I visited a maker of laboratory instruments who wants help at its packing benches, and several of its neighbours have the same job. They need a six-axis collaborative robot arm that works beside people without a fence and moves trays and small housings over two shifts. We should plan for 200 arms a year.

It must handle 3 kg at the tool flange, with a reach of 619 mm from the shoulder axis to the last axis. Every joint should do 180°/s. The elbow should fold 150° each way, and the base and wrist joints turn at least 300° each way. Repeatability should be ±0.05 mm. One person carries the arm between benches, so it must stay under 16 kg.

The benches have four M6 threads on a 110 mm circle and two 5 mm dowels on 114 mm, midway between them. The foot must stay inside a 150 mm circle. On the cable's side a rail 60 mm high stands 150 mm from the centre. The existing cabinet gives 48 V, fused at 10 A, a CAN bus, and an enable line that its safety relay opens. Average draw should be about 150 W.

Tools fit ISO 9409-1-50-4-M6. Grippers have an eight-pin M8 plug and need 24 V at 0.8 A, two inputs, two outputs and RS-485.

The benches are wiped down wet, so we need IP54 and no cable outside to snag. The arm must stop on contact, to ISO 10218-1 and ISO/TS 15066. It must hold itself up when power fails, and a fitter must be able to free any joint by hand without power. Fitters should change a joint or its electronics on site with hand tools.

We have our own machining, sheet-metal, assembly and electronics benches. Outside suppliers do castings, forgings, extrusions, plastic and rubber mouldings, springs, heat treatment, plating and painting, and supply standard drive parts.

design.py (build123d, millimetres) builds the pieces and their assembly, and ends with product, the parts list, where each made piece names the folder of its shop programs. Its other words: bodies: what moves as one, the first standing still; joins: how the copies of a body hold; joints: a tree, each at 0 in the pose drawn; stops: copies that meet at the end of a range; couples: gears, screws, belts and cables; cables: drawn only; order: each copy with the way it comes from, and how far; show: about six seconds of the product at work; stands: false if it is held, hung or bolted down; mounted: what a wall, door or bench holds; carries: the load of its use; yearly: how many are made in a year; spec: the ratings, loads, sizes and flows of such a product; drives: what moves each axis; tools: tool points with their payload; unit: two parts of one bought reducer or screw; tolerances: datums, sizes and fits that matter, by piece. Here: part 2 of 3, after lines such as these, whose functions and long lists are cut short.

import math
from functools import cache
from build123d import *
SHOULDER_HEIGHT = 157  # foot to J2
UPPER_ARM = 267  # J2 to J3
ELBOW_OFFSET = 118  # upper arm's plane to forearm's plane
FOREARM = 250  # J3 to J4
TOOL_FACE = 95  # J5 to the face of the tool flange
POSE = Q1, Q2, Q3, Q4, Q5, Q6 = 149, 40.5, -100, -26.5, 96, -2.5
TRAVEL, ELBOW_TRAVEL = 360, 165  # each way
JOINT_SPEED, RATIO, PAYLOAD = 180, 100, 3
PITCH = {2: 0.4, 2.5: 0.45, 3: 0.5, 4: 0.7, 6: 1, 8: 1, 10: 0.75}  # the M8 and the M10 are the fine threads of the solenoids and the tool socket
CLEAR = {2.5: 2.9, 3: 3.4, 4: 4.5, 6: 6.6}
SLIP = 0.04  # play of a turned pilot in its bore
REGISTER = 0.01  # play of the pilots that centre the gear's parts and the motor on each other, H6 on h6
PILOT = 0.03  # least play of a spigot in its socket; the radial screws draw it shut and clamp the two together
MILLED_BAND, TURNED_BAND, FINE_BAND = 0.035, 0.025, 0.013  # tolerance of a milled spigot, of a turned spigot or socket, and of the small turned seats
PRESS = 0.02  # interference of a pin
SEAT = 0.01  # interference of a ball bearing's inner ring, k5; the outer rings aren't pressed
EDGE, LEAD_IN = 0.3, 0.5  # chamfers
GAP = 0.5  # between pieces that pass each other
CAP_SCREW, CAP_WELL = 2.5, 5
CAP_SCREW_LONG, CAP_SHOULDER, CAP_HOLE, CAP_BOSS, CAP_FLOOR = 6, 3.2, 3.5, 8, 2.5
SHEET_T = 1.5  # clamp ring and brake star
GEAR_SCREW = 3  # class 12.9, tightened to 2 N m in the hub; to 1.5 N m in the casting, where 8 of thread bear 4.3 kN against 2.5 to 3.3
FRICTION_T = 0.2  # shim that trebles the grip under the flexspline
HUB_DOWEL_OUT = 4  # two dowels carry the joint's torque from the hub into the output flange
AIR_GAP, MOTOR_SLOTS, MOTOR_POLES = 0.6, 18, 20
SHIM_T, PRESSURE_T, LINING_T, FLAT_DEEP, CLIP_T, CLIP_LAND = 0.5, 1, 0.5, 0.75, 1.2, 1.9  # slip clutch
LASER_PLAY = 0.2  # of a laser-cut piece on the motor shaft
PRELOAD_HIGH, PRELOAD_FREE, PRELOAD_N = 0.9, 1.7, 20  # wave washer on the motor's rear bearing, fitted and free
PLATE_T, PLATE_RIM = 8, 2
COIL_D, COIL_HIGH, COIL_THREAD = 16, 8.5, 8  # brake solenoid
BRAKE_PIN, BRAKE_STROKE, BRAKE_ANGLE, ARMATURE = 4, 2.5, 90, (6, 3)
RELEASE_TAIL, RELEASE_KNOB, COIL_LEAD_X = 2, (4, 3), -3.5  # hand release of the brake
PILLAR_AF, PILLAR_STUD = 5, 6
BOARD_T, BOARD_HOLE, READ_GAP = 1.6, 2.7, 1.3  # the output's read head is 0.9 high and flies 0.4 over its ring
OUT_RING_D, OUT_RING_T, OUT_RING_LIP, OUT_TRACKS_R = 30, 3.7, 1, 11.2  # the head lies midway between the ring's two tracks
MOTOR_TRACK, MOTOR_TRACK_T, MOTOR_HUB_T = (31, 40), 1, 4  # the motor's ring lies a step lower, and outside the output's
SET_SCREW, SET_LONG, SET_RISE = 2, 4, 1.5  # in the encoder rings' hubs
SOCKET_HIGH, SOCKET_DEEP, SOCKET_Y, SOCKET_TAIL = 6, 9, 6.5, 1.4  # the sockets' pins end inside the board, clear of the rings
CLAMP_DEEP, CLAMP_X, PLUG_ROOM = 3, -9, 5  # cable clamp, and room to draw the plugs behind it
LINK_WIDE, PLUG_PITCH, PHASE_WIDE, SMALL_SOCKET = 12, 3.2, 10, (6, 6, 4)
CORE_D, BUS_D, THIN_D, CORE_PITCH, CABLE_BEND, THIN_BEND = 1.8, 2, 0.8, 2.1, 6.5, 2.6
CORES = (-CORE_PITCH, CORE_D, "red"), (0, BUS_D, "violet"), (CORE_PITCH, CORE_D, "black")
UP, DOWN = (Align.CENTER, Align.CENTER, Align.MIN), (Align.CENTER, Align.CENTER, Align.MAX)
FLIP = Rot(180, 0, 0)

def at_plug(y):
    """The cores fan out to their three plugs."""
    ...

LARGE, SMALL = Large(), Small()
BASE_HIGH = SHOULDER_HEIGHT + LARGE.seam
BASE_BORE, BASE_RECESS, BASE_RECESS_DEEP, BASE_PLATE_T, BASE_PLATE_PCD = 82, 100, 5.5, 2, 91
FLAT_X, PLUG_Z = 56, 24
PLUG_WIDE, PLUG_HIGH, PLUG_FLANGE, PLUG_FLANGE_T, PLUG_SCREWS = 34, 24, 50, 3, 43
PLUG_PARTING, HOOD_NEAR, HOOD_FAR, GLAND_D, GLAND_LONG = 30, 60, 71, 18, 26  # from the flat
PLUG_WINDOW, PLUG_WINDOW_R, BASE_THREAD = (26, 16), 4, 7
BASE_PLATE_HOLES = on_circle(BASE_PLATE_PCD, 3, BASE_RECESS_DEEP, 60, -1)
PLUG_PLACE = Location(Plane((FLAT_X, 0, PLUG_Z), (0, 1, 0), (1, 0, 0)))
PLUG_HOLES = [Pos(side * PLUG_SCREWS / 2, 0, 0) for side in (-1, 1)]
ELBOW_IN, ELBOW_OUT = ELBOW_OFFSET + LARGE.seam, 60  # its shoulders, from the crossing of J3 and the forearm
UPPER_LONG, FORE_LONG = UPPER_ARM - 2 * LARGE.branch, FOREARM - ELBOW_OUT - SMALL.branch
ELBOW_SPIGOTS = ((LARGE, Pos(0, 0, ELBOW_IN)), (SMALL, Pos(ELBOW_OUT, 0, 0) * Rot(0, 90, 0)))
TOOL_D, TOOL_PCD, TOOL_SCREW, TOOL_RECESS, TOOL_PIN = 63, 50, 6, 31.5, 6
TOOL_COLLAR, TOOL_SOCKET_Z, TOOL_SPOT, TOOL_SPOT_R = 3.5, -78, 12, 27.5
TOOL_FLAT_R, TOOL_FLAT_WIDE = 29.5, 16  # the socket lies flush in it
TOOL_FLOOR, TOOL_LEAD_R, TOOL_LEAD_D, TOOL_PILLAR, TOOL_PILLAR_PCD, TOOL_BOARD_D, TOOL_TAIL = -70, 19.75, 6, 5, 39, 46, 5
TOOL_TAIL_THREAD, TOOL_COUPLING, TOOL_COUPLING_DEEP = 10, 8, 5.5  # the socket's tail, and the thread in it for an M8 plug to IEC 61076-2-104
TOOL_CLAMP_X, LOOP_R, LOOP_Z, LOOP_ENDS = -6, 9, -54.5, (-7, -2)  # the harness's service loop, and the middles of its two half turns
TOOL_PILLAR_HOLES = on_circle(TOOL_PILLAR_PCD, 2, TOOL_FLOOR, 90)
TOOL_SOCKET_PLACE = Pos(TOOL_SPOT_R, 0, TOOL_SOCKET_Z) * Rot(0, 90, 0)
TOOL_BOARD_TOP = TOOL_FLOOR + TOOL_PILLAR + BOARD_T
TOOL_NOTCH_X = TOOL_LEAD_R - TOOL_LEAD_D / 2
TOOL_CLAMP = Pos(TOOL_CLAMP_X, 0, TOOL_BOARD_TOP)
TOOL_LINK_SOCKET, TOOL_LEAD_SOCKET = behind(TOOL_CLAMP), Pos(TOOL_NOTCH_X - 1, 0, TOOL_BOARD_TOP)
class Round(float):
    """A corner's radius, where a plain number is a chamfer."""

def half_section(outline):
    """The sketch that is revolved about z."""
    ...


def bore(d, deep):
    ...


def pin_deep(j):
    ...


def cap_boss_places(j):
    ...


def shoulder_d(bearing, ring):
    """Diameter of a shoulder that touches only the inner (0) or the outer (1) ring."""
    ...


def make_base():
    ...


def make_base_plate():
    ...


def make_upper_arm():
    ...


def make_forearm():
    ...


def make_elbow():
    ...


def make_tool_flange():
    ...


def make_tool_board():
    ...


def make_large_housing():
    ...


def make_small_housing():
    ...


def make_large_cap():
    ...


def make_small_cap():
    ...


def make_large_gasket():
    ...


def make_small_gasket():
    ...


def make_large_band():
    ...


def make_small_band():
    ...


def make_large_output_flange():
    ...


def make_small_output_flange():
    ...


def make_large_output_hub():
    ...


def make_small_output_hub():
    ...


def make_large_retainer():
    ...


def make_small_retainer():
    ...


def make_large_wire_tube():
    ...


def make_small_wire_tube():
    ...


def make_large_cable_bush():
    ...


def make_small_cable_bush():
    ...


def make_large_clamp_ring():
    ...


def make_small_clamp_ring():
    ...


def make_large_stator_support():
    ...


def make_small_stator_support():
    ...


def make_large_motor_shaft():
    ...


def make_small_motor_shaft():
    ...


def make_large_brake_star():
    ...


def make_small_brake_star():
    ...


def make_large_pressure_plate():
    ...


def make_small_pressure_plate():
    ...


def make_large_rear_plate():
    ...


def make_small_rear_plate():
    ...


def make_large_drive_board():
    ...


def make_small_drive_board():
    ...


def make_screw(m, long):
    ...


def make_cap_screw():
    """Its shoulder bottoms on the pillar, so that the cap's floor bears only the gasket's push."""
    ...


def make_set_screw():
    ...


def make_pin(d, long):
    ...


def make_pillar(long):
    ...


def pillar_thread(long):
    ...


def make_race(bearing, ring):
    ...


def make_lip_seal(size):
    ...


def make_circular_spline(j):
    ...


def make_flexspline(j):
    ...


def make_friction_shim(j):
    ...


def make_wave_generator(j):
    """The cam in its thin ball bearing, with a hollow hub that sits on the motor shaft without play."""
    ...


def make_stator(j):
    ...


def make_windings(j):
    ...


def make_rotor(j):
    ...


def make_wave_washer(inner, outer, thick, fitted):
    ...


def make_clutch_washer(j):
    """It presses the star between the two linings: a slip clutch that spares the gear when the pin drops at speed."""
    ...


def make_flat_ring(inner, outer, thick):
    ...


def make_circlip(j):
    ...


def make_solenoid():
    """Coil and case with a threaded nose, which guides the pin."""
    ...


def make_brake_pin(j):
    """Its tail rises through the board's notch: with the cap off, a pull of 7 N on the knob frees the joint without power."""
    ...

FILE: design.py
def make_motor_ring(j):
    """Its sleeve stops on the rear bearing's inner ring. The track is magnetised along the axis, which is the field that the three Hall sensors read."""
    hole, sleeve, hub, (inner, outer) = j.rear[0] + SLIP, shoulder_d(j.rear, 0), j.rear[0] + 2 * SET_LONG + GAP, MOTOR_TRACK
    low, back, face = j.shaft_top - MOTOR_HUB_T, j.shaft_top - MOTOR_TRACK_T, j.shaft_top + MOTOR_TRACK_T
    with BuildPart() as part:
        revolve(half_section([(hole, j.rear_top, EDGE), (sleeve, j.rear_top), (sleeve, low), (hub, low), (hub, back), (outer, back), (outer, face), (inner, face), (inner, j.shaft_top), (hole, j.shaft_top)]), Axis.Z)
        with Locations(j.motor_set):
            Cylinder(SET_SCREW / 2, 2 * SET_LONG + 1, mode=Mode.SUBTRACT)
    return part.part


def make_output_ring(j):
    """Its lip stops on the wire tube's end, and keeps the harness off the steel edge."""
    lip = j.tube_bore - GAP
    with BuildPart() as part:
        revolve(half_section([(j.tube_d, j.out_ring_z, EDGE), (OUT_RING_D, j.out_ring_z), (OUT_RING_D, j.out_ring_top), (lip, j.out_ring_top, Round(0.6)), (lip, j.tube_top), (j.tube_d, j.tube_top)]), Axis.Z)
        with Locations(j.output_set * Pos(0, 0, -SET_LONG - GAP)):
            Cylinder(SET_SCREW / 2, OUT_RING_D / 2, align=UP, mode=Mode.SUBTRACT)
    return part.part


def make_header(wide, deep, high):
    """A keyed, latched header; the wires leave toward +x. Header and plugs are drawn as one, without pins"""
    with BuildPart() as part:
        with Locations((-2, 0, 0)):
            Box(deep - 2, wide, high, align=(Align.MAX, Align.CENTER, Align.MIN))
        chamfer(part.edges().filter_by(Axis.X).group_by(Axis.Z)[-1].sort_by(Axis.Y)[0], 1)  # key
    return part.part


def make_board_socket(wide, deep=SOCKET_DEEP, high=SOCKET_HIGH):
    with BuildPart() as part:
        add(make_header(wide, deep, high))
        with BuildSketch(Plane.YZ.shift_origin((0, 0, high / 2))):
            Rectangle(wide - 2, high - 1)
        extrude(amount=-2)
    return part.part


def make_link_socket():
    """48 V (round), the signals (oblong) and 0 V (flat) each have a plug that fits only its own way, slim enough to be drawn through a wire tube."""
    with BuildPart() as part:
        add(make_header(LINK_WIDE, SOCKET_DEEP, SOCKET_HIGH))
        with BuildSketch(Plane.YZ.shift_origin((0, 0, SOCKET_HIGH / 2))):
            with Locations((-PLUG_PITCH, 0)):
                Circle(PLUG_PITCH / 2)
            Rectangle(PLUG_PITCH - 0.4, SOCKET_HIGH - 2)
            with Locations((PLUG_PITCH, 0)):
                Rectangle(PLUG_PITCH - 1, SOCKET_HIGH - 1)
        extrude(amount=-2)
    return part.part


def make_cable_clamp():
    """Its lid snaps shut and its rubber jaws grip each core, so that twist and pull stay off the plugs."""
    with BuildPart() as part:
        Box(CLAMP_DEEP, LINK_WIDE, SOCKET_HIGH, align=UP)
        for y, d, _ in CORES:
            with Locations(Pos(0, at_plug(y), SOCKET_HIGH / 2) * Rot(0, 90, 0)):
                Hole(d / 2)
    return part.part


def make_tool_socket():
    """A sunk socket: the plug screws into the tail, round the insert."""
    face, neck = TOOL_FLAT_R - TOOL_SPOT_R, TOOL_TAIL_THREAD - 1
    floor = face - TOOL_COUPLING_DEEP
    with BuildPart() as part:
        revolve(half_section([(0, -TOOL_TAIL), (TOOL_TAIL_THREAD, -TOOL_TAIL, LEAD_IN), (TOOL_TAIL_THREAD, -1), (neck, -1), (neck, 0), (11, 0), (11, face, EDGE),
                              (TOOL_COUPLING, face), (TOOL_COUPLING, floor), (5.4, floor), (5.4, 1.8), (0, 1.8)]), Axis.Z)
        with Locations((0, 0, 1.8)):
            bore(0.7, 4)
            with PolarLocations(1.7, 7):
                bore(0.7, 4)
    return part.part


def make_bulkhead():
    """The connector's housing on the base, with its insert and the collar behind its latch. Its contacts and gasket aren't drawn"""
    with BuildPart() as part:
        with BuildSketch():
            RectangleRounded(PLUG_FLANGE, PLUG_HIGH, 4)
            with Locations(PLUG_HOLES):
                Circle(CLEAR[3] / 2, mode=Mode.SUBTRACT)
        extrude(amount=PLUG_FLANGE_T)
        with BuildSketch():
            RectangleRounded(PLUG_WIDE, PLUG_HIGH, 2)
        extrude(amount=PLUG_PARTING)
        with BuildSketch(Plane.XY.offset(PLUG_PARTING - 11)):
            RectangleRounded(PLUG_WIDE + 3, PLUG_HIGH + 3, 2)
        extrude(amount=3)
        with BuildSketch():
            RectangleRounded(PLUG_WINDOW[0] - 4, PLUG_WINDOW[1] - 4, 2)
        extrude(amount=-4)  # the insert's crimp ends
    return part.part


def make_latch():
    """The stirrup that draws the hood onto the bulkhead."""
    with BuildPart() as part:
        with BuildSketch(Plane.XY.offset(PLUG_PARTING - 7)):
            RectangleRounded(PLUG_WIDE + 3, PLUG_HIGH + 4, 3)
            RectangleRounded(PLUG_WIDE, PLUG_HIGH, 2, mode=Mode.SUBTRACT)
        extrude(amount=6)
        with Locations((0, PLUG_HIGH / 2 + 1, PLUG_PARTING - 4)):
            Cylinder(3.5, 3.5, align=UP, rotation=(-90, 0, 0))
    return part.part


def make_hood():
    """The cable's plug, with a slanted back and a gland on its far side."""
    half = PLUG_WIDE / 2
    with BuildPart() as part:
        with BuildSketch(Plane.XZ):
            Polygon((-half, PLUG_PARTING), (half, PLUG_PARTING), (half, HOOD_FAR), (-half, HOOD_NEAR), align=None)
        extrude(amount=PLUG_HIGH / 2, both=True)
        fillet([e for e in part.edges() if e.center().Z > PLUG_PARTING + 1], 1.5)
        with BuildSketch(Plane.XY.offset(PLUG_PARTING + 2)):
            RectangleRounded(PLUG_WIDE + 3, PLUG_HIGH + 3, 2)
        extrude(amount=4.5)
        with Locations((0, PLUG_HIGH / 2, PLUG_PARTING + 6)):
            Box(10, 6, 2, rotation=(35, 0, 0))  # lug for the latch
        with Locations(Plane((half - 3, 0, HOOD_FAR - GLAND_D / 2 - 2), z_dir=(1, 0, 0))):
            Cylinder(GLAND_D / 2, GLAND_LONG, align=UP)
            with Locations((0, 0, GLAND_LONG)):
                bore(10, 8)
    return part.part


# Frames: each joint's housing, and its output, which turns with the piece that it is screwed to
J1 = Pos(0, 0, SHOULDER_HEIGHT) * Rot(0, 0, Q1)
J2 = J1 * LARGE.branch_place * Pos(0, 0, -LARGE.seam) * Rot(0, 0, 180 + Q2)
J3 = J2 * Pos(UPPER_ARM, 0, 0) * Rot(0, 0, 180)
ELBOW = J3 * Pos(0, 0, -ELBOW_OFFSET) * Rot(0, 0, 180 + Q3)
J4 = ELBOW * Pos(FOREARM, 0, 0) * Rot(0, 180, 0)
WRIST = SMALL.branch - SMALL.seam
J5 = J4 * Pos(0, 0, -WRIST) * Rot(0, 0, 180 + Q4) * Rot(0, -90, 0)
J6 = J5 * Pos(0, 0, -WRIST) * Rot(0, 0, Q5) * Rot(0, -90, 0)
TOOL = J6 * Rot(0, 0, 180 + Q6)
HOUSINGS = [J1, J2, J3, J4, J5, J6]
SIZES = [LARGE] * 3 + [SMALL] * 3
SPIGOTS = [Pos(0, 0, BASE_HIGH), J1 * LARGE.branch_place, ELBOW * ELBOW_SPIGOTS[0][1], J5 * SMALL.branch_place, J6 * SMALL.branch_place, TOOL * Pos(0, 0, SMALL.seam),
           J2 * LARGE.branch_place, J3 * LARGE.branch_place, ELBOW * ELBOW_SPIGOTS[1][1], J4 * SMALL.branch_place]  # six at the outputs, four at the arms
OUTPUTS = [place * Pos(0, 0, -j.seam) for place, j in zip(SPIGOTS, SIZES)]
SPIGOT_SIZES = SIZES + [LARGE, LARGE, SMALL, SMALL]


def of(j, frames):
    return [frame for frame, size in zip(frames, SPIGOT_SIZES) if size is j]


def at(*levels):
    return [Pos(0, 0, z) for z in levels]


def copies(piece, frames, places=(Pos(),), lift=0):
    return [frame * place * Pos(0, 0, lift) * piece for frame in frames for place in places]


if __name__ == "__main__":
    assembly = Compound(children=[
        Pos() * make_base(),  # Base-1
        Pos(0, 0, BASE_RECESS_DEEP - BASE_PLATE_T) * make_base_plate(),  # Base plate-1
        *copies(make_screw(3, 8), BASE_PLATE_HOLES, lift=BASE_PLATE_T),  # Base plate screw
        PLUG_PLACE * make_bulkhead(),  # Connector bulkhead-1
        PLUG_PLACE * make_latch(),  # Connector latch-1
        PLUG_PLACE * make_hood(),  # Connector hood-1
        *copies(make_screw(3, 8), [PLUG_PLACE], PLUG_HOLES, PLUG_FLANGE_T),  # Connector screw
        J2 * LARGE.branch_place * make_upper_arm(),  # Upper arm-1
        ELBOW * make_elbow(),  # Elbow-1
        ELBOW * ELBOW_SPIGOTS[1][1] * make_forearm(),  # Forearm-1
        TOOL * make_tool_flange(),  # Tool flange-1
        TOOL * TOOL_SOCKET_PLACE * make_tool_socket(),  # Tool socket-1
        *copies(make_pillar(TOOL_PILLAR), [TOOL], TOOL_PILLAR_HOLES),  # Tool board pillar
        TOOL * Pos(0, 0, TOOL_BOARD_TOP - BOARD_T) * make_tool_board(),  # Tool board-1
        *copies(make_screw(CAP_SCREW, 5), [TOOL], TOOL_PILLAR_HOLES, TOOL_PILLAR + BOARD_T),  # Tool board screw
        TOOL * TOOL_LINK_SOCKET * make_link_socket(),  # Tool link socket-1
        TOOL * TOOL_CLAMP * make_cable_clamp(),  # Tool cable clamp-1
        TOOL * TOOL_LEAD_SOCKET * make_board_socket(*SMALL_SOCKET),  # Tool lead socket-1
        *copies(make_large_housing(), of(LARGE, HOUSINGS)),  # Large housing
        *copies(make_large_cap(), of(LARGE, HOUSINGS)),  # Large cap
        *copies(make_large_gasket(), of(LARGE, HOUSINGS), [Location(LARGE.slant_plane)]),  # Large gasket
        *copies(make_cap_screw(), of(LARGE, HOUSINGS), cap_boss_places(LARGE), CAP_FLOOR),  # Large cap screw
        *copies(make_large_output_flange(), of(LARGE, OUTPUTS)),  # Large output flange
        *copies(make_screw(LARGE.flange_screw, LARGE.flange_long), of(LARGE, OUTPUTS), LARGE.flange_holes, LARGE.hub_z - LARGE.seam - LARGE.socket_deep),  # Large flange screw
        *copies(make_large_output_hub(), of(LARGE, OUTPUTS)),  # Large output hub
        *copies(make_pin(*LARGE.dowel), of(LARGE, OUTPUTS), LARGE.dowel_holes, HUB_DOWEL_OUT - LARGE.dowel[1]),  # Large hub dowel
        *copies(make_large_wire_tube(), of(LARGE, OUTPUTS)),  # Large wire tube
        *copies(make_large_cable_bush(), of(LARGE, OUTPUTS)),  # Large cable bush
        *copies(make_race(LARGE.roller, 0), of(LARGE, OUTPUTS), at(LARGE.roller_z)),  # Large roller inner ring
        *copies(make_race(LARGE.roller, 1), of(LARGE, HOUSINGS), at(LARGE.roller_z)),  # Large roller outer ring
        *copies(make_large_retainer(), of(LARGE, HOUSINGS)),  # Large bearing retainer
        *copies(make_lip_seal(LARGE.seal), of(LARGE, HOUSINGS), at(LARGE.roller_z - GAP - LARGE.seal[2])),  # Large output seal
        *copies(make_screw(LARGE.retainer_screw, LARGE.retainer_long), of(LARGE, HOUSINGS), LARGE.retainer_holes, LARGE.retainer_t),  # Large retainer screw
        *copies(make_friction_shim(LARGE), of(LARGE, OUTPUTS), at(LARGE.hub_face)),  # Large friction shim
        *copies(make_flexspline(LARGE), of(LARGE, OUTPUTS), at(LARGE.spline_z)),  # Large flexspline
        *copies(make_large_clamp_ring(), of(LARGE, OUTPUTS), at(LARGE.cup_z + LARGE.boss_t)),  # Large clamp ring
        *copies(make_screw(GEAR_SCREW, LARGE.cup_screw_long), of(LARGE, OUTPUTS), LARGE.cup_holes, FRICTION_T + LARGE.boss_t + SHEET_T),  # Large flexspline screw
        *copies(make_circular_spline(LARGE), of(LARGE, HOUSINGS), at(LARGE.spline_z)),  # Large circular spline
        *copies(make_screw(GEAR_SCREW, LARGE.spline_long), of(LARGE, HOUSINGS), LARGE.spline_holes, LARGE.spline_wide),  # Large spline screw
        *copies(make_wave_generator(LARGE), of(LARGE, HOUSINGS), at(LARGE.spline_z)),  # Large wave generator
        *copies(make_screw(LARGE.cam_screw, LARGE.cam_long), of(LARGE, HOUSINGS), LARGE.cam_holes, LARGE.spline_wide),  # Large cam screw
        *copies(make_lip_seal(LARGE.tube_seal), of(LARGE, HOUSINGS), [Pos(0, 0, LARGE.spline_z + LARGE.tube_seal[2]) * FLIP]),  # Large tube seal
        *copies(make_large_stator_support(), of(LARGE, HOUSINGS)),  # Large stator support
        *copies(make_stator(LARGE), of(LARGE, HOUSINGS), at(LARGE.stack_z)),  # Large stator
        *copies(make_windings(LARGE), of(LARGE, HOUSINGS), at(LARGE.stack_z)),  # Large windings
        *copies(make_large_motor_shaft(), of(LARGE, HOUSINGS)),  # Large motor shaft
        *copies(make_rotor(LARGE), of(LARGE, HOUSINGS), at(LARGE.rotor_z)),  # Large rotor
        *copies(make_race(LARGE.front, 0), of(LARGE, HOUSINGS), at(LARGE.front_z)),  # Large front inner ring
        *copies(make_race(LARGE.front, 1), of(LARGE, HOUSINGS), at(LARGE.front_z)),  # Large front outer ring
        *copies(make_race(LARGE.rear, 0), of(LARGE, HOUSINGS), at(LARGE.plate_z)),  # Large rear inner ring
        *copies(make_race(LARGE.rear, 1), of(LARGE, HOUSINGS), at(LARGE.plate_z)),  # Large rear outer ring
        *copies(make_wave_washer(*LARGE.preload, PRELOAD_HIGH), of(LARGE, HOUSINGS), at(LARGE.rear_top)),  # Large preload washer
        *copies(make_large_brake_star(), of(LARGE, HOUSINGS), at(LARGE.star_z)),  # Large brake star
        *copies(make_clutch_washer(LARGE), of(LARGE, HOUSINGS), at(*LARGE.washer_levels)),  # Large wave washer
        *copies(make_flat_ring(LARGE.star_bore, LARGE.washer_d, SHIM_T), of(LARGE, HOUSINGS), at(LARGE.shim_z)),  # Large thrust ring
        *copies(make_large_pressure_plate(), of(LARGE, HOUSINGS), at(*LARGE.pressure_levels)),  # Large pressure plate
        *copies(make_flat_ring(LARGE.star_bore + LASER_PLAY, LARGE.star_ring, LINING_T), of(LARGE, HOUSINGS), at(*LARGE.lining_levels)),  # Large clutch lining
        *copies(make_circlip(LARGE), of(LARGE, HOUSINGS), at(LARGE.clip_z)),  # Large circlip
        *copies(make_large_rear_plate(), of(LARGE, HOUSINGS)),  # Large rear plate
        *copies(make_screw(LARGE.motor_screw, LARGE.motor_long), of(LARGE, HOUSINGS), LARGE.motor_holes, LARGE.plate_top - LARGE.ledge),  # Large motor screw
        *copies(make_solenoid(), of(LARGE, HOUSINGS), [LARGE.coil_place]),  # Large solenoid
        *copies(make_brake_pin(LARGE), of(LARGE, HOUSINGS), [LARGE.coil_place]),  # Large brake pin
        *copies(make_motor_ring(LARGE), of(LARGE, HOUSINGS)),  # Large motor encoder ring
        *copies(make_set_screw(), of(LARGE, HOUSINGS), [LARGE.motor_set]),  # Large motor ring screw
        *copies(make_output_ring(LARGE), of(LARGE, OUTPUTS)),  # Large output encoder ring
        *copies(make_set_screw(), of(LARGE, OUTPUTS), [LARGE.output_set]),  # Large output ring screw
        *copies(make_pillar(LARGE.pillar), of(LARGE, HOUSINGS), LARGE.pillar_holes),  # Large board pillar
        *copies(make_large_drive_board(), of(LARGE, HOUSINGS), at(LARGE.board_z)),  # Large drive board
        *copies(make_pillar(LARGE.top_pillar), of(LARGE, HOUSINGS), LARGE.pillar_holes, LARGE.pillar + BOARD_T),  # Large cap pillar
        *copies(make_link_socket(), of(LARGE, HOUSINGS), LARGE.link_sockets),  # Large link socket
        *copies(make_cable_clamp(), of(LARGE, HOUSINGS), [LARGE.clamp_place]),  # Large cable clamp
        *copies(make_board_socket(PHASE_WIDE), of(LARGE, HOUSINGS), [LARGE.phase_socket]),  # Large motor socket
        *copies(make_board_socket(*SMALL_SOCKET), of(LARGE, HOUSINGS), [LARGE.brake_socket]),  # Large brake socket
        *copies(make_large_band(), of(LARGE, SPIGOTS), at(LARGE.strip)),  # Large band
        *copies(make_screw(LARGE.link_screw, LARGE.link_long), of(LARGE, SPIGOTS), LARGE.link_seats),  # Large link screw
        *copies(make_pin(*LARGE.pin), of(LARGE, SPIGOTS), [LARGE.pin_place], -pin_deep(LARGE)),  # Large locating pin
        *copies(make_small_housing(), of(SMALL, HOUSINGS)),  # Small housing
        *copies(make_small_cap(), of(SMALL, HOUSINGS)),  # Small cap
        *copies(make_small_gasket(), of(SMALL, HOUSINGS), [Location(SMALL.slant_plane)]),  # Small gasket
        *copies(make_cap_screw(), of(SMALL, HOUSINGS), cap_boss_places(SMALL), CAP_FLOOR),  # Small cap screw
        *copies(make_small_output_flange(), of(SMALL, OUTPUTS)),  # Small output flange
        *copies(make_screw(SMALL.flange_screw, SMALL.flange_long), of(SMALL, OUTPUTS), SMALL.flange_holes, SMALL.hub_z - SMALL.seam - SMALL.socket_deep),  # Small flange screw
        *copies(make_small_output_hub(), of(SMALL, OUTPUTS)),  # Small output hub
        *copies(make_pin(*SMALL.dowel), of(SMALL, OUTPUTS), SMALL.dowel_holes, HUB_DOWEL_OUT - SMALL.dowel[1]),  # Small hub dowel
        *copies(make_small_wire_tube(), of(SMALL, OUTPUTS)),  # Small wire tube
        *copies(make_small_cable_bush(), of(SMALL, OUTPUTS)),  # Small cable bush
        *copies(make_race(SMALL.roller, 0), of(SMALL, OUTPUTS), at(SMALL.roller_z)),  # Small roller inner ring
        *copies(make_race(SMALL.roller, 1), of(SMALL, HOUSINGS), at(SMALL.roller_z)),  # Small roller outer ring
        *copies(make_small_retainer(), of(SMALL, HOUSINGS)),  # Small bearing retainer
        *copies(make_lip_seal(SMALL.seal), of(SMALL, HOUSINGS), at(SMALL.roller_z - GAP - SMALL.seal[2])),  # Small output seal
        *copies(make_screw(SMALL.retainer_screw, SMALL.retainer_long), of(SMALL, HOUSINGS), SMALL.retainer_holes, SMALL.retainer_t),  # Small retainer screw
        *copies(make_friction_shim(SMALL), of(SMALL, OUTPUTS), at(SMALL.hub_face)),  # Small friction shim
        *copies(make_flexspline(SMALL), of(SMALL, OUTPUTS), at(SMALL.spline_z)),  # Small flexspline
        *copies(make_small_clamp_ring(), of(SMALL, OUTPUTS), at(SMALL.cup_z + SMALL.boss_t)),  # Small clamp ring
        *copies(make_screw(GEAR_SCREW, SMALL.cup_screw_long), of(SMALL, OUTPUTS), SMALL.cup_holes, FRICTION_T + SMALL.boss_t + SHEET_T),  # Small flexspline screw
        *copies(make_circular_spline(SMALL), of(SMALL, HOUSINGS), at(SMALL.spline_z)),  # Small circular spline
        *copies(make_screw(GEAR_SCREW, SMALL.spline_long), of(SMALL, HOUSINGS), SMALL.spline_holes, SMALL.spline_wide),  # Small spline screw
        *copies(make_wave_generator(SMALL), of(SMALL, HOUSINGS), at(SMALL.spline_z)),  # Small wave generator
        *copies(make_screw(SMALL.cam_screw, SMALL.cam_long), of(SMALL, HOUSINGS), SMALL.cam_holes, SMALL.spline_wide),  # Small cam screw
        *copies(make_lip_seal(SMALL.tube_seal), of(SMALL, HOUSINGS), [Pos(0, 0, SMALL.spline_z + SMALL.tube_seal[2]) * FLIP]),  # Small tube seal
        *copies(make_small_stator_support(), of(SMALL, HOUSINGS)),  # Small stator support
        *copies(make_stator(SMALL), of(SMALL, HOUSINGS), at(SMALL.stack_z)),  # Small stator
        *copies(make_windings(SMALL), of(SMALL, HOUSINGS), at(SMALL.stack_z)),  # Small windings
        *copies(make_small_motor_shaft(), of(SMALL, HOUSINGS)),  # Small motor shaft
        *copies(make_rotor(SMALL), of(SMALL, HOUSINGS), at(SMALL.rotor_z)),  # Small rotor
        *copies(make_race(SMALL.front, 0), of(SMALL, HOUSINGS), at(SMALL.front_z)),  # Small front inner ring
        *copies(make_race(SMALL.front, 1), of(SMALL, HOUSINGS), at(SMALL.front_z)),  # Small front outer ring
        *copies(make_race(SMALL.rear, 0), of(SMALL, HOUSINGS), at(SMALL.plate_z)),  # Small rear inner ring
        *copies(make_race(SMALL.rear, 1), of(SMALL, HOUSINGS), at(SMALL.plate_z)),  # Small rear outer ring
        *copies(make_wave_washer(*SMALL.preload, PRELOAD_HIGH), of(SMALL, HOUSINGS), at(SMALL.rear_top)),  # Small preload washer
        *copies(make_small_brake_star(), of(SMALL, HOUSINGS), at(SMALL.star_z)),  # Small brake star
        *copies(make_clutch_washer(SMALL), of(SMALL, HOUSINGS), at(*SMALL.washer_levels)),  # Small wave washer
        *copies(make_flat_ring(SMALL.star_bore, SMALL.washer_d, SHIM_T), of(SMALL, HOUSINGS), at(SMALL.shim_z)),  # Small thrust ring
        *copies(make_small_pressure_plate(), of(SMALL, HOUSINGS), at(*SMALL.pressure_levels)),  # Small pressure plate
        *copies(make_flat_ring(SMALL.star_bore + LASER_PLAY, SMALL.star_ring, LINING_T), of(SMALL, HOUSINGS), at(*SMALL.lining_levels)),  # Small clutch lining
        *copies(make_circlip(SMALL), of(SMALL, HOUSINGS), at(SMALL.clip_z)),  # Small circlip
        *copies(make_small_rear_plate(), of(SMALL, HOUSINGS)),  # Small rear plate
        *copies(make_screw(SMALL.motor_screw, SMALL.motor_long), of(SMALL, HOUSINGS), SMALL.motor_holes, SMALL.plate_top - SMALL.ledge),  # Small motor screw
        *copies(make_solenoid(), of(SMALL, HOUSINGS), [SMALL.coil_place]),  # Small solenoid
        *copies(make_brake_pin(SMALL), of(SMALL, HOUSINGS), [SMALL.coil_place]),  # Small brake pin
        *copies(make_motor_ring(SMALL), of(SMALL, HOUSINGS)),  # Small motor encoder ring
        *copies(make_set_screw(), of(SMALL, HOUSINGS), [SMALL.motor_set]),  # Small motor ring screw
        *copies(make_output_ring(SMALL), of(SMALL, OUTPUTS)),  # Small output encoder ring
        *copies(make_set_screw(), of(SMALL, OUTPUTS), [SMALL.output_set]),  # Small output ring screw
        *copies(make_pillar(SMALL.pillar), of(SMALL, HOUSINGS), SMALL.pillar_holes),  # Small board pillar
        *copies(make_small_drive_board(), of(SMALL, HOUSINGS), at(SMALL.board_z)),  # Small drive board
        *copies(make_pillar(SMALL.top_pillar), of(SMALL, HOUSINGS), SMALL.pillar_holes, SMALL.pillar + BOARD_T),  # Small cap pillar
        *copies(make_link_socket(), of(SMALL, HOUSINGS), SMALL.link_sockets),  # Small link socket
        *copies(make_cable_clamp(), of(SMALL, HOUSINGS), [SMALL.clamp_place]),  # Small cable clamp
        *copies(make_board_socket(PHASE_WIDE), of(SMALL, HOUSINGS), [SMALL.phase_socket]),  # Small motor socket
        *copies(make_board_socket(*SMALL_SOCKET), of(SMALL, HOUSINGS), [SMALL.brake_socket]),  # Small brake socket
        *copies(make_small_band(), of(SMALL, SPIGOTS), at(SMALL.strip)),  # Small band
        *copies(make_screw(SMALL.link_screw, SMALL.link_long), of(SMALL, SPIGOTS), SMALL.link_seats),  # Small link screw
        *copies(make_pin(*SMALL.pin), of(SMALL, SPIGOTS), [SMALL.pin_place], -pin_deep(SMALL)),  # Small locating pin
    ])


# What the product is made of, and how it goes together
WHITE, BARE, STEEL = "#f2f2f2 paint", "aluminium", "bright steel"
BODIES = ["base", "shoulder", "upper arm", "forearm", "wrist 1", "wrist 2", "flange"]
AXES = ["J1 base", "J2 shoulder", "J3 elbow", "J4 wrist 1", "J5 wrist 2", "J6 wrist 3"]
HOUSING_BODIES, OUTPUT_BODIES = [BODIES[k] for k in (1, 2, 2, 3, 4, 5)], [BODIES[k] for k in (0, 1, 3, 4, 5, 6)]
SPIGOT_BODIES = OUTPUT_BODIES + [BODIES[k] for k in (2, 2, 3, 3)]


def point(frame, x=0, y=0, z=0):
    return [round(v, 3) for v in (frame * Pos(x, y, z)).position]


def way(frame, x=0, y=0, z=1):
    return [round(v, 6) for v in ((frame * Pos(x, y, z)).position - frame.position).normalized()]


def made(folder, material, finish):
    return {"folder": folder, "material": material, "finish": finish}


def bought(name, material, finish, grams, **more):
    return {"bought": name, "material": material, "finish": finish, "grams": grams, **more}


def screw(m, long):
    return {"bought": f"ISO4762 M{m}x{long}"}


def thread(male, d, start, end):
    return {"male": male, "d": d, "pitch": PITCH[d], "from": [0, 0, start], "to": [0, 0, end]}


def pillar(long):
    return bought(f"male-female hexagon standoff M2.5 x {long} + {PILLAR_STUD}, {PILLAR_AF} across flats, brass", "brass", "brass", round(0.19 * long, 1),
                  threads=[thread(True, CAP_SCREW, -1.5 * PITCH[CAP_SCREW], -PILLAR_STUD), thread(False, CAP_SCREW, long, long - pillar_thread(long))])


def set_thread(place, hub_d):
    """The thread of a set screw, from the outside of its hub to the bore."""
    return {"male": False, "d": SET_SCREW, "pitch": PITCH[SET_SCREW], "from": [-hub_d / 2, 0, point(place)[2]], "to": point(place, z=-SET_LONG)}


TAILS = f"reflow pins {SOCKET_TAIL} long"
LINK_SOCKET = bought(f"keyed board connector with three coded, latched plugs, 2 power pins 15 A and 3 signal pins 2 A, {TAILS}", "PA6", "yellow plastic", 2)
CABLE_CLAMP = bought(f"board-mounted cable clamp, three ways, snap lid, {TAILS}", "PA6", "black plastic", 0.3)

def joint_pieces(j):
    """The entries of one joint size. Pairs of figures are for the large and the small one."""
    size, pick = j.name.lower(), lambda large, small: large if j is LARGE else small
    sizes = lambda three: " x ".join(map(str, three))
    gear = f"strain wave reducer, cup component set {j.gear}{pick(' high torque', '')}, hollow wave generator, {RATIO} to 1, {j.rated} N m"
    motor = f"frameless torque motor {j.stator_d} x {j.stack}, bore {j.rotor_bore}, {pick('0.75 N m, 48 V, 7.2 A', '0.25 N m, 48 V, 3.4 A')}"
    roller = f"slim crossed roller bearing {pick('RA6008', 'CRBT405A')}, {sizes(j.roller)}, {pick(5.7, 1.6)} kN"
    coil = (f"brake pin solenoid 12 V, 6 W to pull in and 0.7 W to hold, {COIL_D} x {COIL_HIGH}, stroke {BRAKE_STROKE}, "
            f"pin pushed out by its spring with 0.6 to 0.2 N, {pick('short', 'long')} tail with hand release knob")
    front, rear = (f"ball bearing {number}-2RS, {sizes(bearing)}" for number, bearing in zip(pick((6806, 6704), (6705, 6802)), (j.front, j.rear)))
    entries = {
        "housing": made(f"{size}_housing", "aluminium A356", WHITE),
        "cap": made(f"{size}_cap", "PC-ABS", "#f6f6f6 plastic"),
        "gasket": made(f"{size}_gasket", "foam", "grey rubber"),  # closed-cell EPDM, self-adhesive on the housing's side
        "band": made(f"{size}_band", "rubber NBR", "black rubber"),
        "output flange": made(f"{size}_output_flange", "aluminium 6061-T6", WHITE),
        "output hub": made(f"{size}_output_hub", "aluminium 7075-T6", BARE),
        "wire tube": made(f"{size}_wire_tube", "stainless steel 303", "stainless steel"),
        "cable bush": made(f"{size}_cable_bush", "acetal (POM)", "white plastic"),
        "bearing retainer": made(f"{size}_retainer", "aluminium 6061-T6", BARE),
        "clamp ring": made(f"{size}_clamp_ring", "stainless steel 304", "stainless steel"),
        "stator support": made(f"{size}_stator_support", "aluminium 6061-T6", BARE),
        "motor shaft": made(f"{size}_motor_shaft", "stainless steel 303", "stainless steel"),
        "brake star": made(f"{size}_brake_star", "spring steel", "blackened steel"),
        "pressure plate": made(f"{size}_pressure_plate", "stainless steel 304", "stainless steel"),
        "rear plate": made(f"{size}_rear_plate", "aluminium 6061-T6", BARE),
        "drive board": made(f"{size}_drive_board", "FR4", "green"),  # its print beside the release knob, which isn't drawn, says to hold the arm first
        "circular spline": bought(gear, "cast iron", "grey steel", pick(130, 45)),
        "flexspline": bought(gear, "alloy steel", STEEL, pick(56, 18)),
        "wave generator": bought(gear, "bearing steel", STEEL, pick(84, 27)),
        "friction shim": bought(f"diamond-coated friction shim for a size {j.gear} flexspline, {j.boss_bore} x {j.boss_d} x {FRICTION_T}", "steel", "nickel", pick(0.8, 0.4)),
        "stator": bought(motor, "laminated silicon steel", "steel", pick(89, 40)),
        "windings": bought(motor, "copper, potted", "copper", pick(103, 43)),
        "rotor": bought(motor, "steel ring with neodymium magnets", "nickel", pick(72, 33)),
        "roller inner ring": bought(roller, "bearing steel", STEEL, pick(35, 10)),
        "roller outer ring": bought(roller, "bearing steel", STEEL, pick(55, 16)),
        "front inner ring": bought(front, "bearing steel", STEEL, pick(9, 2.5)),
        "front outer ring": bought(front, "bearing steel", STEEL, pick(17, 4.5)),
        "rear inner ring": bought(rear, "bearing steel", STEEL, pick(2, 2.5)),
        "rear outer ring": bought(rear, "bearing steel", STEEL, pick(4, 5)),
        "output seal": bought(f"slim rotary lip seal {sizes(j.seal)}, NBR", "rubber NBR", "black rubber", pick(4, 1.5)),
        "tube seal": bought(f"slim rotary lip seal {sizes(j.tube_seal)}, NBR", "rubber NBR", "black rubber", pick(0.6, 0.4)),
        "wave washer": bought(f"wave spring washer {j.star_bore} x {j.washer_d} x {j.washer_t}, for {j.star_bore} mm shaft, {j.washer_n} N at {j.washer_high}, free height {j.washer_free}",
                              "spring steel", STEEL, pick(1.4, 0.7), flexible=True),
        "preload washer": bought(f"wave spring washer {sizes(j.preload)}, for a {j.rear[1]} mm bearing seat, {PRELOAD_N} N at {PRELOAD_HIGH}, free height {PRELOAD_FREE}", "spring steel", STEEL, 0.3, flexible=True),
        # Picked from 0.3 to 0.7 thick, until the star slips within a tenth of its torque
        "thrust ring": bought(f"shim ring {j.star_bore} x {j.washer_d} x {SHIM_T}, steel, DIN 988", "steel strip, cold rolled", "steel", pick(1.8, 1.2)),
        "clutch lining": bought(f"friction washer {j.star_bore} x {j.star_ring} x {LINING_T}, moulded organic lining, dry, friction 0.3", "phenolic friction lining", "dark grey", pick(0.3, 0.2)),
        "circlip": bought(f"shaft circlip DIN 471 {j.star_bore} x {CLIP_T}, groove {j.clip_groove} x 1.3", "spring steel", "blackened steel", pick(1.9, 1.3), flexible=True),
        "solenoid": bought(coil, "steel, copper", "zinc steel", 13, threads=[thread(True, COIL_THREAD, -1, -PLATE_T)]),
        "brake pin": bought(coil, "hardened steel", STEEL, pick(2.8, 3)),
        "motor encoder ring": bought(f"magnetic encoder ring {MOTOR_TRACK[1]} on a set screw hub, bore {j.rear[0]}, {MOTOR_POLES} poles on its face", "steel, bonded neodymium", "dark grey", pick(19, 18),
                                     threads=[set_thread(j.motor_set, j.rear[0] + 2 * SET_LONG + GAP)]),
        "output encoder ring": bought(f"magnetic nonius encoder ring {OUT_RING_D} on a set screw hub, bore {j.tube_d}, 32 and 31 pole pairs on its face, pole width 1.28", "aluminium, steel-backed bonded ferrite", "dark grey", pick(7, 8),
                                      threads=[set_thread(j.output_set, OUT_RING_D)]),
        "motor ring screw": {"bought": f"ISO4026 M{SET_SCREW}x{SET_LONG}"},
        "output ring screw": {"bought": f"ISO4026 M{SET_SCREW}x{SET_LONG}"},
        "link socket": LINK_SOCKET,
        "cable clamp": CABLE_CLAMP,
        "motor socket": bought(f"keyed board connector with plug, 3 pins 15 A, {TAILS}", "PA6", "yellow plastic", 1.8),
        "brake socket": bought(f"keyed board connector with plug, 2 pins 2 A, {TAILS}", "PA6", "white plastic", 0.3),
        "board pillar": pillar(j.pillar),
        "cap pillar": pillar(j.top_pillar),
        "locating pin": {"bought": f"ISO2338 {j.pin[0]}x{j.pin[1]}"},
        "hub dowel": bought(f"hardened dowel pin {j.dowel[0]} m6 x {j.dowel[1]}, steel, ISO 8734", "hardened steel, 60 HRC", "ground steel", pick(1, 0.55)),
        "cap screw": bought(f"sealing shoulder screw M{CAP_SCREW}, shoulder {CAP_SHOULDER} x {CAP_FLOOR}, O-ring under its head, nylon patch", "stainless steel", "stainless steel", 0.5,
                            threads=[thread(True, CAP_SCREW, -CAP_FLOOR, -CAP_SCREW_LONG)]),  # its O-ring isn't drawn
        "flange screw": screw(j.flange_screw, j.flange_long),
        "retainer screw": screw(j.retainer_screw, j.retainer_long),
        "flexspline screw": screw(GEAR_SCREW, j.cup_screw_long),
        "spline screw": screw(GEAR_SCREW, j.spline_long),
        "cam screw": screw(j.cam_screw, j.cam_long),
        "motor screw": screw(j.motor_screw, j.motor_long),
        "link screw": screw(j.link_screw, j.link_long),
    }
    return {f"{j.name} {name}": entry for name, entry in entries.items()}


def named(n, *names):
    """The copies of these pieces in joint (or, from 6 on, at arm's end) n."""
    j = SPIGOT_SIZES[n]
    counts = {"cap screw": 4, "board pillar": 4, "cap pillar": 4, "cam screw": 4, "motor screw": 3, "retainer screw": 6, "link socket": 2, "hub dowel": 2, "pressure plate": 2, "clutch lining": 2,
              "flange screw": j.cup_count, "flexspline screw": j.cup_count, "spline screw": j.spline_count, "link screw": j.link_count, "wave washer": j.washers}
    before = SPIGOT_SIZES[:n].count(j)
    return [f"{j.name} {name}-{before * counts.get(name, 1) + k + 1}" for name in names for k in range(counts.get(name, 1))]


def several(name, count):
    return [f"{name}-{k + 1}" for k in range(count)]


def all_bodies():
    bodies = {name: [] for name in BODIES}
    bodies["base"] += ["Base-1"]
    bodies["upper arm"] += ["Upper arm-1"]
    bodies["forearm"] += ["Elbow-1", "Forearm-1"]
    bodies["flange"] += ["Tool flange-1", "Tool socket-1", "Tool board-1", "Tool link socket-1", "Tool cable clamp-1", "Tool lead socket-1", *several("Tool board pillar", 2), *several("Tool board screw", 2)]
    for n in range(6):
        bodies[HOUSING_BODIES[n]] += named(n, "housing", "cap", "gasket", "cap screw", "roller outer ring", "bearing retainer", "output seal", "retainer screw", "circular spline", "spline screw", "stator support", "stator", "windings",
                                           "front outer ring", "rear outer ring", "preload washer", "rear plate", "motor screw", "solenoid", "board pillar", "drive board", "cap pillar", "link socket", "cable clamp", "motor socket", "brake socket")
        bodies[OUTPUT_BODIES[n]] += named(n, "output flange", "flange screw", "output hub", "hub dowel", "wire tube", "cable bush", "roller inner ring", "friction shim", "flexspline", "clamp ring", "flexspline screw",
                                          "output encoder ring", "output ring screw")
        bodies[f"rotor {n + 1}"] = named(n, "motor shaft", "rotor", "wave generator", "cam screw", "tube seal", "front inner ring", "rear inner ring", "thrust ring", "wave washer", "pressure plate", "clutch lining", "circlip",
                                         "motor encoder ring", "motor ring screw")
        bodies[f"brake star {n + 1}"] = named(n, "brake star")
        bodies[f"brake pin {n + 1}"] = named(n, "brake pin")
    for n, body in enumerate(SPIGOT_BODIES):
        bodies[body] += named(n, "band", "link screw", "locating pin")
    return bodies


def all_joins():
    # The front bearing's outer ring locates the motor shaft both ways. Its compound cures while the gear is run slowly, which centres the wave generator in the splines
    inside = [("wire tube", "output hub", "press"), ("hub dowel", "output hub", "press"), ("output seal", "bearing retainer", "press"), ("tube seal", "wave generator", "press"),
              ("front outer ring", "stator support", "glue"), ("front inner ring", "motor shaft", "press"), ("rear inner ring", "motor shaft", "press"), ("stator", "stator support", "glue"),
              ("rotor", "motor shaft", "glue"), ("gasket", "housing", "glue"),
              ("link socket", "drive board", "solder"), ("cable clamp", "drive board", "solder"), ("motor socket", "drive board", "solder"), ("brake socket", "drive board", "solder")]
    housings = [named(n, "housing")[0] for n in range(6)]
    spigots = ["Base-1", housings[0], "Elbow-1", housings[4], housings[5], "Tool flange-1", housings[1], housings[2], "Elbow-1", housings[3]]
    sockets = [named(n, "output flange")[0] for n in range(6)] + ["Upper arm-1"] * 2 + ["Forearm-1"] * 2
    # Screws take threadlocker, but not the caps', since it crazes PC-ABS. Spigots, retainers and the base plate take flange sealant, which isn't drawn
    # Link, retainer and motor screws are tightened to 1 N m (M3) and 0.6 N m (M2.5), which their threads bear as cast; flange screws to 2.5 N m (M4) and 1.2 N m (M3); all crosswise
    # A band isn't pressed: it is stretched over its groove and grips by its own pull
    return ([[copy, *named(n, seat), how] for n in range(6) for piece, seat, how in inside for copy in named(n, piece)]
            + [[*named(n, piece), seats[n], "press"] for n in range(10) for piece, seats in (("locating pin", spigots), ("band", sockets))]
            + [[lining, plate, "glue"] for n in range(6) for lining, plate in zip(named(n, "clutch lining"), named(n, "pressure plate"))]
            + [["Forearm-1", "Elbow-1", "glue"]]  # this small spigot bears the large elbow drive's torque: 3.5 MPa on its retaining compound at the peak
            + [[socket, "Tool board-1", "solder"] for socket in ("Tool link socket-1", "Tool cable clamp-1", "Tool lead socket-1")])


def all_tolerances():
    """The fits that are held closer than their process usually holds."""
    fit = lambda d, z, size, place=Pos(): {"at": point(place, d / 2, 0, z), "size": size}
    spigot = lambda j, place, band: fit(j.spigot_d - PILOT, j.strip, [-band, 0], place)
    socket = lambda j, place: fit(j.spigot_d, j.strip, [0, TURNED_BAND], place)
    fits = {
        "Base": [spigot(LARGE, Pos(0, 0, BASE_HIGH), TURNED_BAND)],
        "Upper arm": [socket(LARGE, place) for place in (Pos(), Pos(0, 0, UPPER_LONG) * FLIP)],
        "Elbow": [spigot(j, place, MILLED_BAND) for j, place in ELBOW_SPIGOTS],
        "Forearm": [socket(SMALL, place) for place in (Pos(), Pos(0, 0, FORE_LONG) * FLIP)],
        "Tool flange": [spigot(SMALL, Pos(0, 0, SMALL.seam), TURNED_BAND),
                        fit(TOOL_RECESS, 2 - TOOL_FACE, "H7"), fit(TOOL_D - SLIP, 2 - TOOL_FACE, [0, SLIP])],  # ISO 9409-1: recess H7, rim within h8
    }
    for j in (LARGE, SMALL):
        fits |= {
            f"{j.name} housing": [spigot(j, j.branch_place, MILLED_BAND), fit(j.support_d, j.ledge + 2, "H6"), fit(j.spline_d + REGISTER, j.spline_z + 2, "H6")],
            f"{j.name} output flange": [socket(j, Pos(0, 0, j.seam))],
            f"{j.name} output hub": [fit(j.boss_bore, j.hub_z + 2, [0, FINE_BAND])],
            f"{j.name} wire tube": [fit(j.boss_bore + 2 * PRESS, j.hub_z + 2, [-FINE_BAND, 0]), fit(j.boss_bore - REGISTER, j.cup_z + 2, [-FINE_BAND, 0])],
            f"{j.name} stator support": [fit(j.support_d - REGISTER, j.ledge + 2, "h6")],
            f"{j.name} motor shaft": [fit(j.rear[0] + SEAT, j.plate_z + 2, [-FINE_BAND, 0])],
        }
    return {piece: {"features": features} for piece, features in fits.items()}


def all_joints():
    joints = []  # the controller sets the six ranges, and ends the elbow's fold early (from 140 degrees, by the wrist's pose) where the wrist would meet the upper arm
    for n, (frame, angle) in enumerate(zip(HOUSINGS, POSE)):
        travel = ELBOW_TRAVEL if n == 2 else TRAVEL
        joints.append({"name": AXES[n], "type": "hinge", "on": BODIES[n], "moves": BODIES[n + 1], "at": point(frame, z=SIZES[n].roller_z), "axis": way(frame), "range": [-travel - angle, travel - angle]})
    for n, (frame, j) in enumerate(zip(HOUSINGS, SIZES)):
        joints.append({"name": f"motor {n + 1}", "type": "hinge", "on": HOUSING_BODIES[n], "moves": f"rotor {n + 1}", "at": point(frame, z=j.stack_z), "axis": way(frame)})
        # The star turns with the rotor, and slips only when it strikes the pin
        joints.append({"name": f"slip clutch {n + 1}", "type": "hinge", "on": f"rotor {n + 1}", "moves": f"brake star {n + 1}", "at": point(frame, z=j.star_z), "axis": way(frame),
                       "holds_by": [named(n, "clutch lining")[0], *named(n, "brake star")]})
        # The coil holds the pin in. Without power the solenoid's own spring, which isn't drawn, pushes it between the star's points
        joints.append({"name": f"brake {n + 1}", "type": "slide", "on": HOUSING_BODIES[n], "moves": f"brake pin {n + 1}", "at": point(frame * j.coil_place), "axis": way(frame, z=-1),
                       "range": [0, BRAKE_STROKE], "holds_by": named(n, "brake pin", "solenoid")})
    return joints


def put(what, frame=None, side=1, travel=30):
    return {"put": what, "from": way(frame, z=side), "travel": travel} if frame else {"put": what}


def joint_steps(n):
    """One joint, built aside as a module."""
    frame, tag = HOUSINGS[n], f" {n + 1}"
    first = lambda name: put(named(n, name))
    rear, front = (lambda *names, side=side: put(named(n, *names), frame, side, 130) for side in (1, -1))
    group = lambda name, side, *steps: [{"group": name + tag, "steps": list(steps)}, put(["@" + name + tag], frame, side, 130)]
    lined = lambda k, side: group(("lower", "upper")[k] + " pressure plate", 1, put([named(n, "pressure plate")[k]]), put([named(n, "clutch lining")[k]], frame, side))
    ring = lambda name, place: group(name + " ring", 1, first(name + " encoder ring"), put(named(n, name + " ring screw"), place, 1, 20))
    return {"group": "joint" + tag, "steps": [
        first("housing"),
        *group("hub", -1, first("output hub"), front("hub dowel"), front("wire tube"), front("roller inner ring", "roller outer ring")),
        *group("retainer", -1, first("bearing retainer"), rear("output seal")), front("retainer screw"),
        front("cable bush"), front("output flange"), front("flange screw"),
        rear("friction shim"), rear("flexspline"), rear("clamp ring"), rear("flexspline screw"), rear("circular spline"), rear("spline screw"),
        *group("motor", 1, first("stator support"), rear("stator", "windings"),
               *group("shaft", 1, first("motor shaft"), rear("rotor"), front("front inner ring", "front outer ring")),
               front("wave generator"), front("tube seal"), front("cam screw"),
               rear("thrust ring"), *(put([washer], frame, 1, 130) for washer in named(n, "wave washer")), *lined(0, 1), rear("brake star"), *lined(1, -1), rear("circlip"),
               rear("rear inner ring", "rear outer ring"), rear("preload washer"),
               *group("plate", 1, first("rear plate"), rear("solenoid", "brake pin"), rear("board pillar"))),
        rear("motor screw"), *ring("motor", frame * SIZES[n].motor_set), *ring("output", OUTPUTS[n] * SIZES[n].output_set),
        *group("board", 1, first("drive board"), rear("link socket", "cable clamp", "motor socket", "brake socket")), rear("cap pillar")]}


def link_steps(n, what, side):
    """Socket and spigot go together over the locating pin; then the radial screws, and the band is stretched over them."""
    frame, j = SPIGOTS[n], SPIGOT_SIZES[n]
    return [put([what], frame, side), *(put([copy], frame * seat, 1, 15) for copy, seat in zip(named(n, "link screw"), j.link_seats)), {"put": named(n, "band"), "in_place": "opened"}]


def all_steps():
    pin = lambda n: put(named(n, "locating pin"), SPIGOTS[n], 1, 10)
    pinned = lambda name, piece, n: {"group": name, "steps": [put([piece]), pin(n)]}
    joint = lambda n, *spigot: (lambda module: {**module, "steps": module["steps"] + [pin(k) for k in spigot]})(joint_steps(n))
    tool = {"group": "tool flange", "steps": [
        put(["Tool flange-1"]), pin(5), put(["Tool socket-1"], TOOL * TOOL_SOCKET_PLACE), put(several("Tool board pillar", 2), TOOL),
        {"group": "tool board", "steps": [put(["Tool board-1"]), put(["Tool link socket-1", "Tool cable clamp-1", "Tool lead socket-1"], TOOL)]},
        put(["@tool board"], TOOL), put(several("Tool board screw", 2), TOOL)]}
    steps = [put(["Base-1"]), pin(0), put(["Connector bulkhead-1", "Connector latch-1"], PLUG_PLACE), put(several("Connector screw", 2), PLUG_PLACE, 1, 50),
             put(["Base plate-1"], Pos(), -1), put(several("Base plate screw", 3), Pos(), -1),
             joint(0, 1), *link_steps(0, "@joint 1", 1), joint(1, 6), *link_steps(1, "@joint 2", 1), *link_steps(6, "Upper arm-1", 1), joint(2, 7), *link_steps(7, "@joint 3", -1),
             pinned("elbow", "Elbow-1", 2), *link_steps(2, "@elbow", -1), pin(8), *link_steps(8, "Forearm-1", 1), joint(3, 9), *link_steps(9, "@joint 4", -1),
             joint(4, 3), *link_steps(3, "@joint 5", -1), joint(5, 4), *link_steps(4, "@joint 6", -1), tool, *link_steps(5, "@tool flange", -1)]
    for n, frame in enumerate(HOUSINGS):
        steps += [put(named(n, name), frame, 1, 70) for name in ("gasket", "cap", "cap screw")]
    return steps + [put(["Connector hood-1"], PLUG_PLACE)]


def lay(body, frame, corners, radius):
    """A cable's points along straight runs that are joined by bends of this radius."""
    corners = [Vector(*c) for c in corners]
    runs = [(b - a).normalized() for a, b in zip(corners, corners[1:])]
    points = [(corners[0], runs[0])]
    for corner, before, after in zip(corners[1:], runs, runs[1:]):
        leg = radius * math.tan(math.radians(before.get_angle(after)) / 2)
        points += [(corner - before * leg, before), (corner + after * leg, after)]
    points.append((corners[-1], runs[-1]))
    points = [p for p, q in zip(points, [None, *points]) if q is None or (p[0] - q[0]).length > 0.3]
    return [[body, point(frame, *p), way(frame, *d)] for p, d in points]


def backward(points):
    return [[body, at, [-v for v in heading]] for body, at, heading in points[::-1]]


def through_tube(n, y):
    """From a board through its clamp and down the wire tube, in which the cores twist."""
    j, level = SIZES[n], SIZES[n].board_top + SOCKET_HIGH / 2
    return lay(HOUSING_BODIES[n], HOUSINGS[n], [(j.link_sockets[0].position.X, at_plug(y), level), (CLAMP_X + CLAMP_DEEP / 2, at_plug(y), level), (0, y, level), (0, y, j.tube_top - 5)], CABLE_BEND)


def through_window(n, y):
    """From a board down its notch, through the window and out along the branch."""
    j, level = SIZES[n], SIZES[n].board_top + SOCKET_HIGH / 2
    x, side = j.way_x - 1 + CABLE_BEND, SOCKET_Y + y
    return lay(HOUSING_BODIES[n], HOUSINGS[n], [(j.way_x - 1, SOCKET_Y + at_plug(y), level), (x, side, level), (x, side, j.plate_z + 2), (j.branch + 5, y, 0), (j.branch + j.spigot_long, y, 0)], CABLE_BEND)


def tube_mouth(n, y):
    return [[OUTPUT_BODIES[n], point(OUTPUTS[n], 0, y, SIZES[n].seam + SIZES[n].socket_deep), way(OUTPUTS[n], z=-1)]]


def half_twist(y):
    """J2 and J3 face each other, so the cores change sides along the upper arm: each ends on the same plug at both boards."""
    start, steps = LARGE.branch + LARGE.spigot_long, 6
    return [["upper arm", point(J2 * Pos(start + k * (UPPER_ARM - 2 * start) / steps, 0, 0) * Rot(k * 180 / steps, 0, 0), y=y), way(J2, 1, 0, 0)] for k in range(1, steps)]


def service_loop(y):
    """In the tool flange the cores lie in one free turn, which takes up the last joint's twist and pull before they reach the clamp."""
    (near, far), side, level = LOOP_ENDS, 2 * LOOP_R - y, TOOL_BOARD_TOP + SOCKET_HIGH / 2
    first, second = LOOP_R - y, (side - at_plug(y)) / 2
    return (lay("flange", TOOL, [(0, y, LOOP_Z + CABLE_BEND), (0, y, LOOP_Z), (-CABLE_BEND, y, LOOP_Z)], CABLE_BEND)
            + lay("flange", TOOL, [(near, y, LOOP_Z), (near - first, y, LOOP_Z), (near - first, side, LOOP_Z), (near, side, LOOP_Z)], first)
            + lay("flange", TOOL, [(far, side, LOOP_Z), (far + second, side, LOOP_Z), (far + second, at_plug(y), level), (TOOL_LINK_SOCKET.position.X, at_plug(y), level)], second))


def all_cables():
    cables = []
    cable = lambda d, colour, through: cables.append({"d": d, "finish": f"{colour} plastic", "through": through})
    for y, d, colour in CORES:
        tube = lambda n, y=y: through_tube(n, y) + tube_mouth(n, y)
        cable(d, colour, tube(0) + lay("base", Pos(), [(0, y, BASE_HIGH), (0, y, PLUG_Z), (FLAT_X - 4, y, PLUG_Z)], 20))
        cable(d, colour, through_window(0, y) + backward(tube(1)))
        cable(d, colour, through_window(1, y) + half_twist(y) + backward(through_window(2, y)))
        cable(d, colour, tube(2) + lay("forearm", ELBOW, [(0, y, ELBOW_IN), (0, y, 0), (ELBOW_OUT, y, 0)], 40) + backward(through_window(3, y)))
        cable(d, colour, tube(3) + backward(through_window(4, y)))
        cable(d, colour, tube(4) + backward(through_window(5, y)))
        cable(d, colour, tube(5) + service_loop(y))
    for body, frame, j in zip(HOUSING_BODIES, HOUSINGS, SIZES):
        low, level, x = j.stack_top + j.winding / 2, j.board_top + SOCKET_HIGH / 2, j.way_x - 1 + CABLE_BEND
        for k, colour in zip((-1, 0, 1), ("red", "yellow", "blue")):
            y = -SOCKET_Y + k * CORE_PITCH
            start = math.sqrt((j.stator_d / 2 - j.stator_rim) ** 2 - y * y)
            cable(j.phase_d, colour, lay(body, frame, [(start, y, low), (x, y, low), (x, y, level), (j.way_x - 1, y, level)], 3.1 * j.phase_d))
        level, mouth = j.board_top + SMALL_SOCKET[2] / 2, j.brake_socket.position
        for k, colour in ((-1, "red"), (1, "black")):
            y = mouth.Y + k * 0.6 * THIN_D
            cable(THIN_D, colour, lay(body, frame, [(COIL_LEAD_X, y, j.plate_top + COIL_HIGH), (COIL_LEAD_X, y, level), (mouth.X, y, level)], THIN_BEND))
    level = TOOL_BOARD_TOP + SMALL_SOCKET[2] / 2
    for k, colour in enumerate(("white", "brown", "green", "yellow", "grey", "pink", "blue", "red")):
        y, row, tail = (k % 4 - 1.5) * (THIN_D + 0.1), (k // 4 - 0.5) * (THIN_D + 0.1), TOOL_SPOT_R - TOOL_TAIL
        x, low = tail - THIN_BEND - THIN_D + row, TOOL_SOCKET_Z + row
        cable(THIN_D, colour, lay("flange", TOOL, [(tail, y, low), (x, y, low), (x, y, level + row), (TOOL_NOTCH_X - 1, y, level + row)], THIN_BEND))
    return cables


def move(seconds, base, shoulder, elbow, turn, tilt=0):
    angles = (base, shoulder, elbow, shoulder + elbow + 90, 90 - tilt, turn)
    return {"move": {axis: angle - drawn for axis, angle, drawn in zip(AXES, angles, POSE)}, "seconds": seconds}


CONNECTOR = "rectangular industrial connector, 2 power contacts 16 A and 3 signal, bulkhead housing with latch and side-entry hood"

product = {
    "name": "Six-axis collaborative robot arm, 3 kg",
    "yearly": 200,
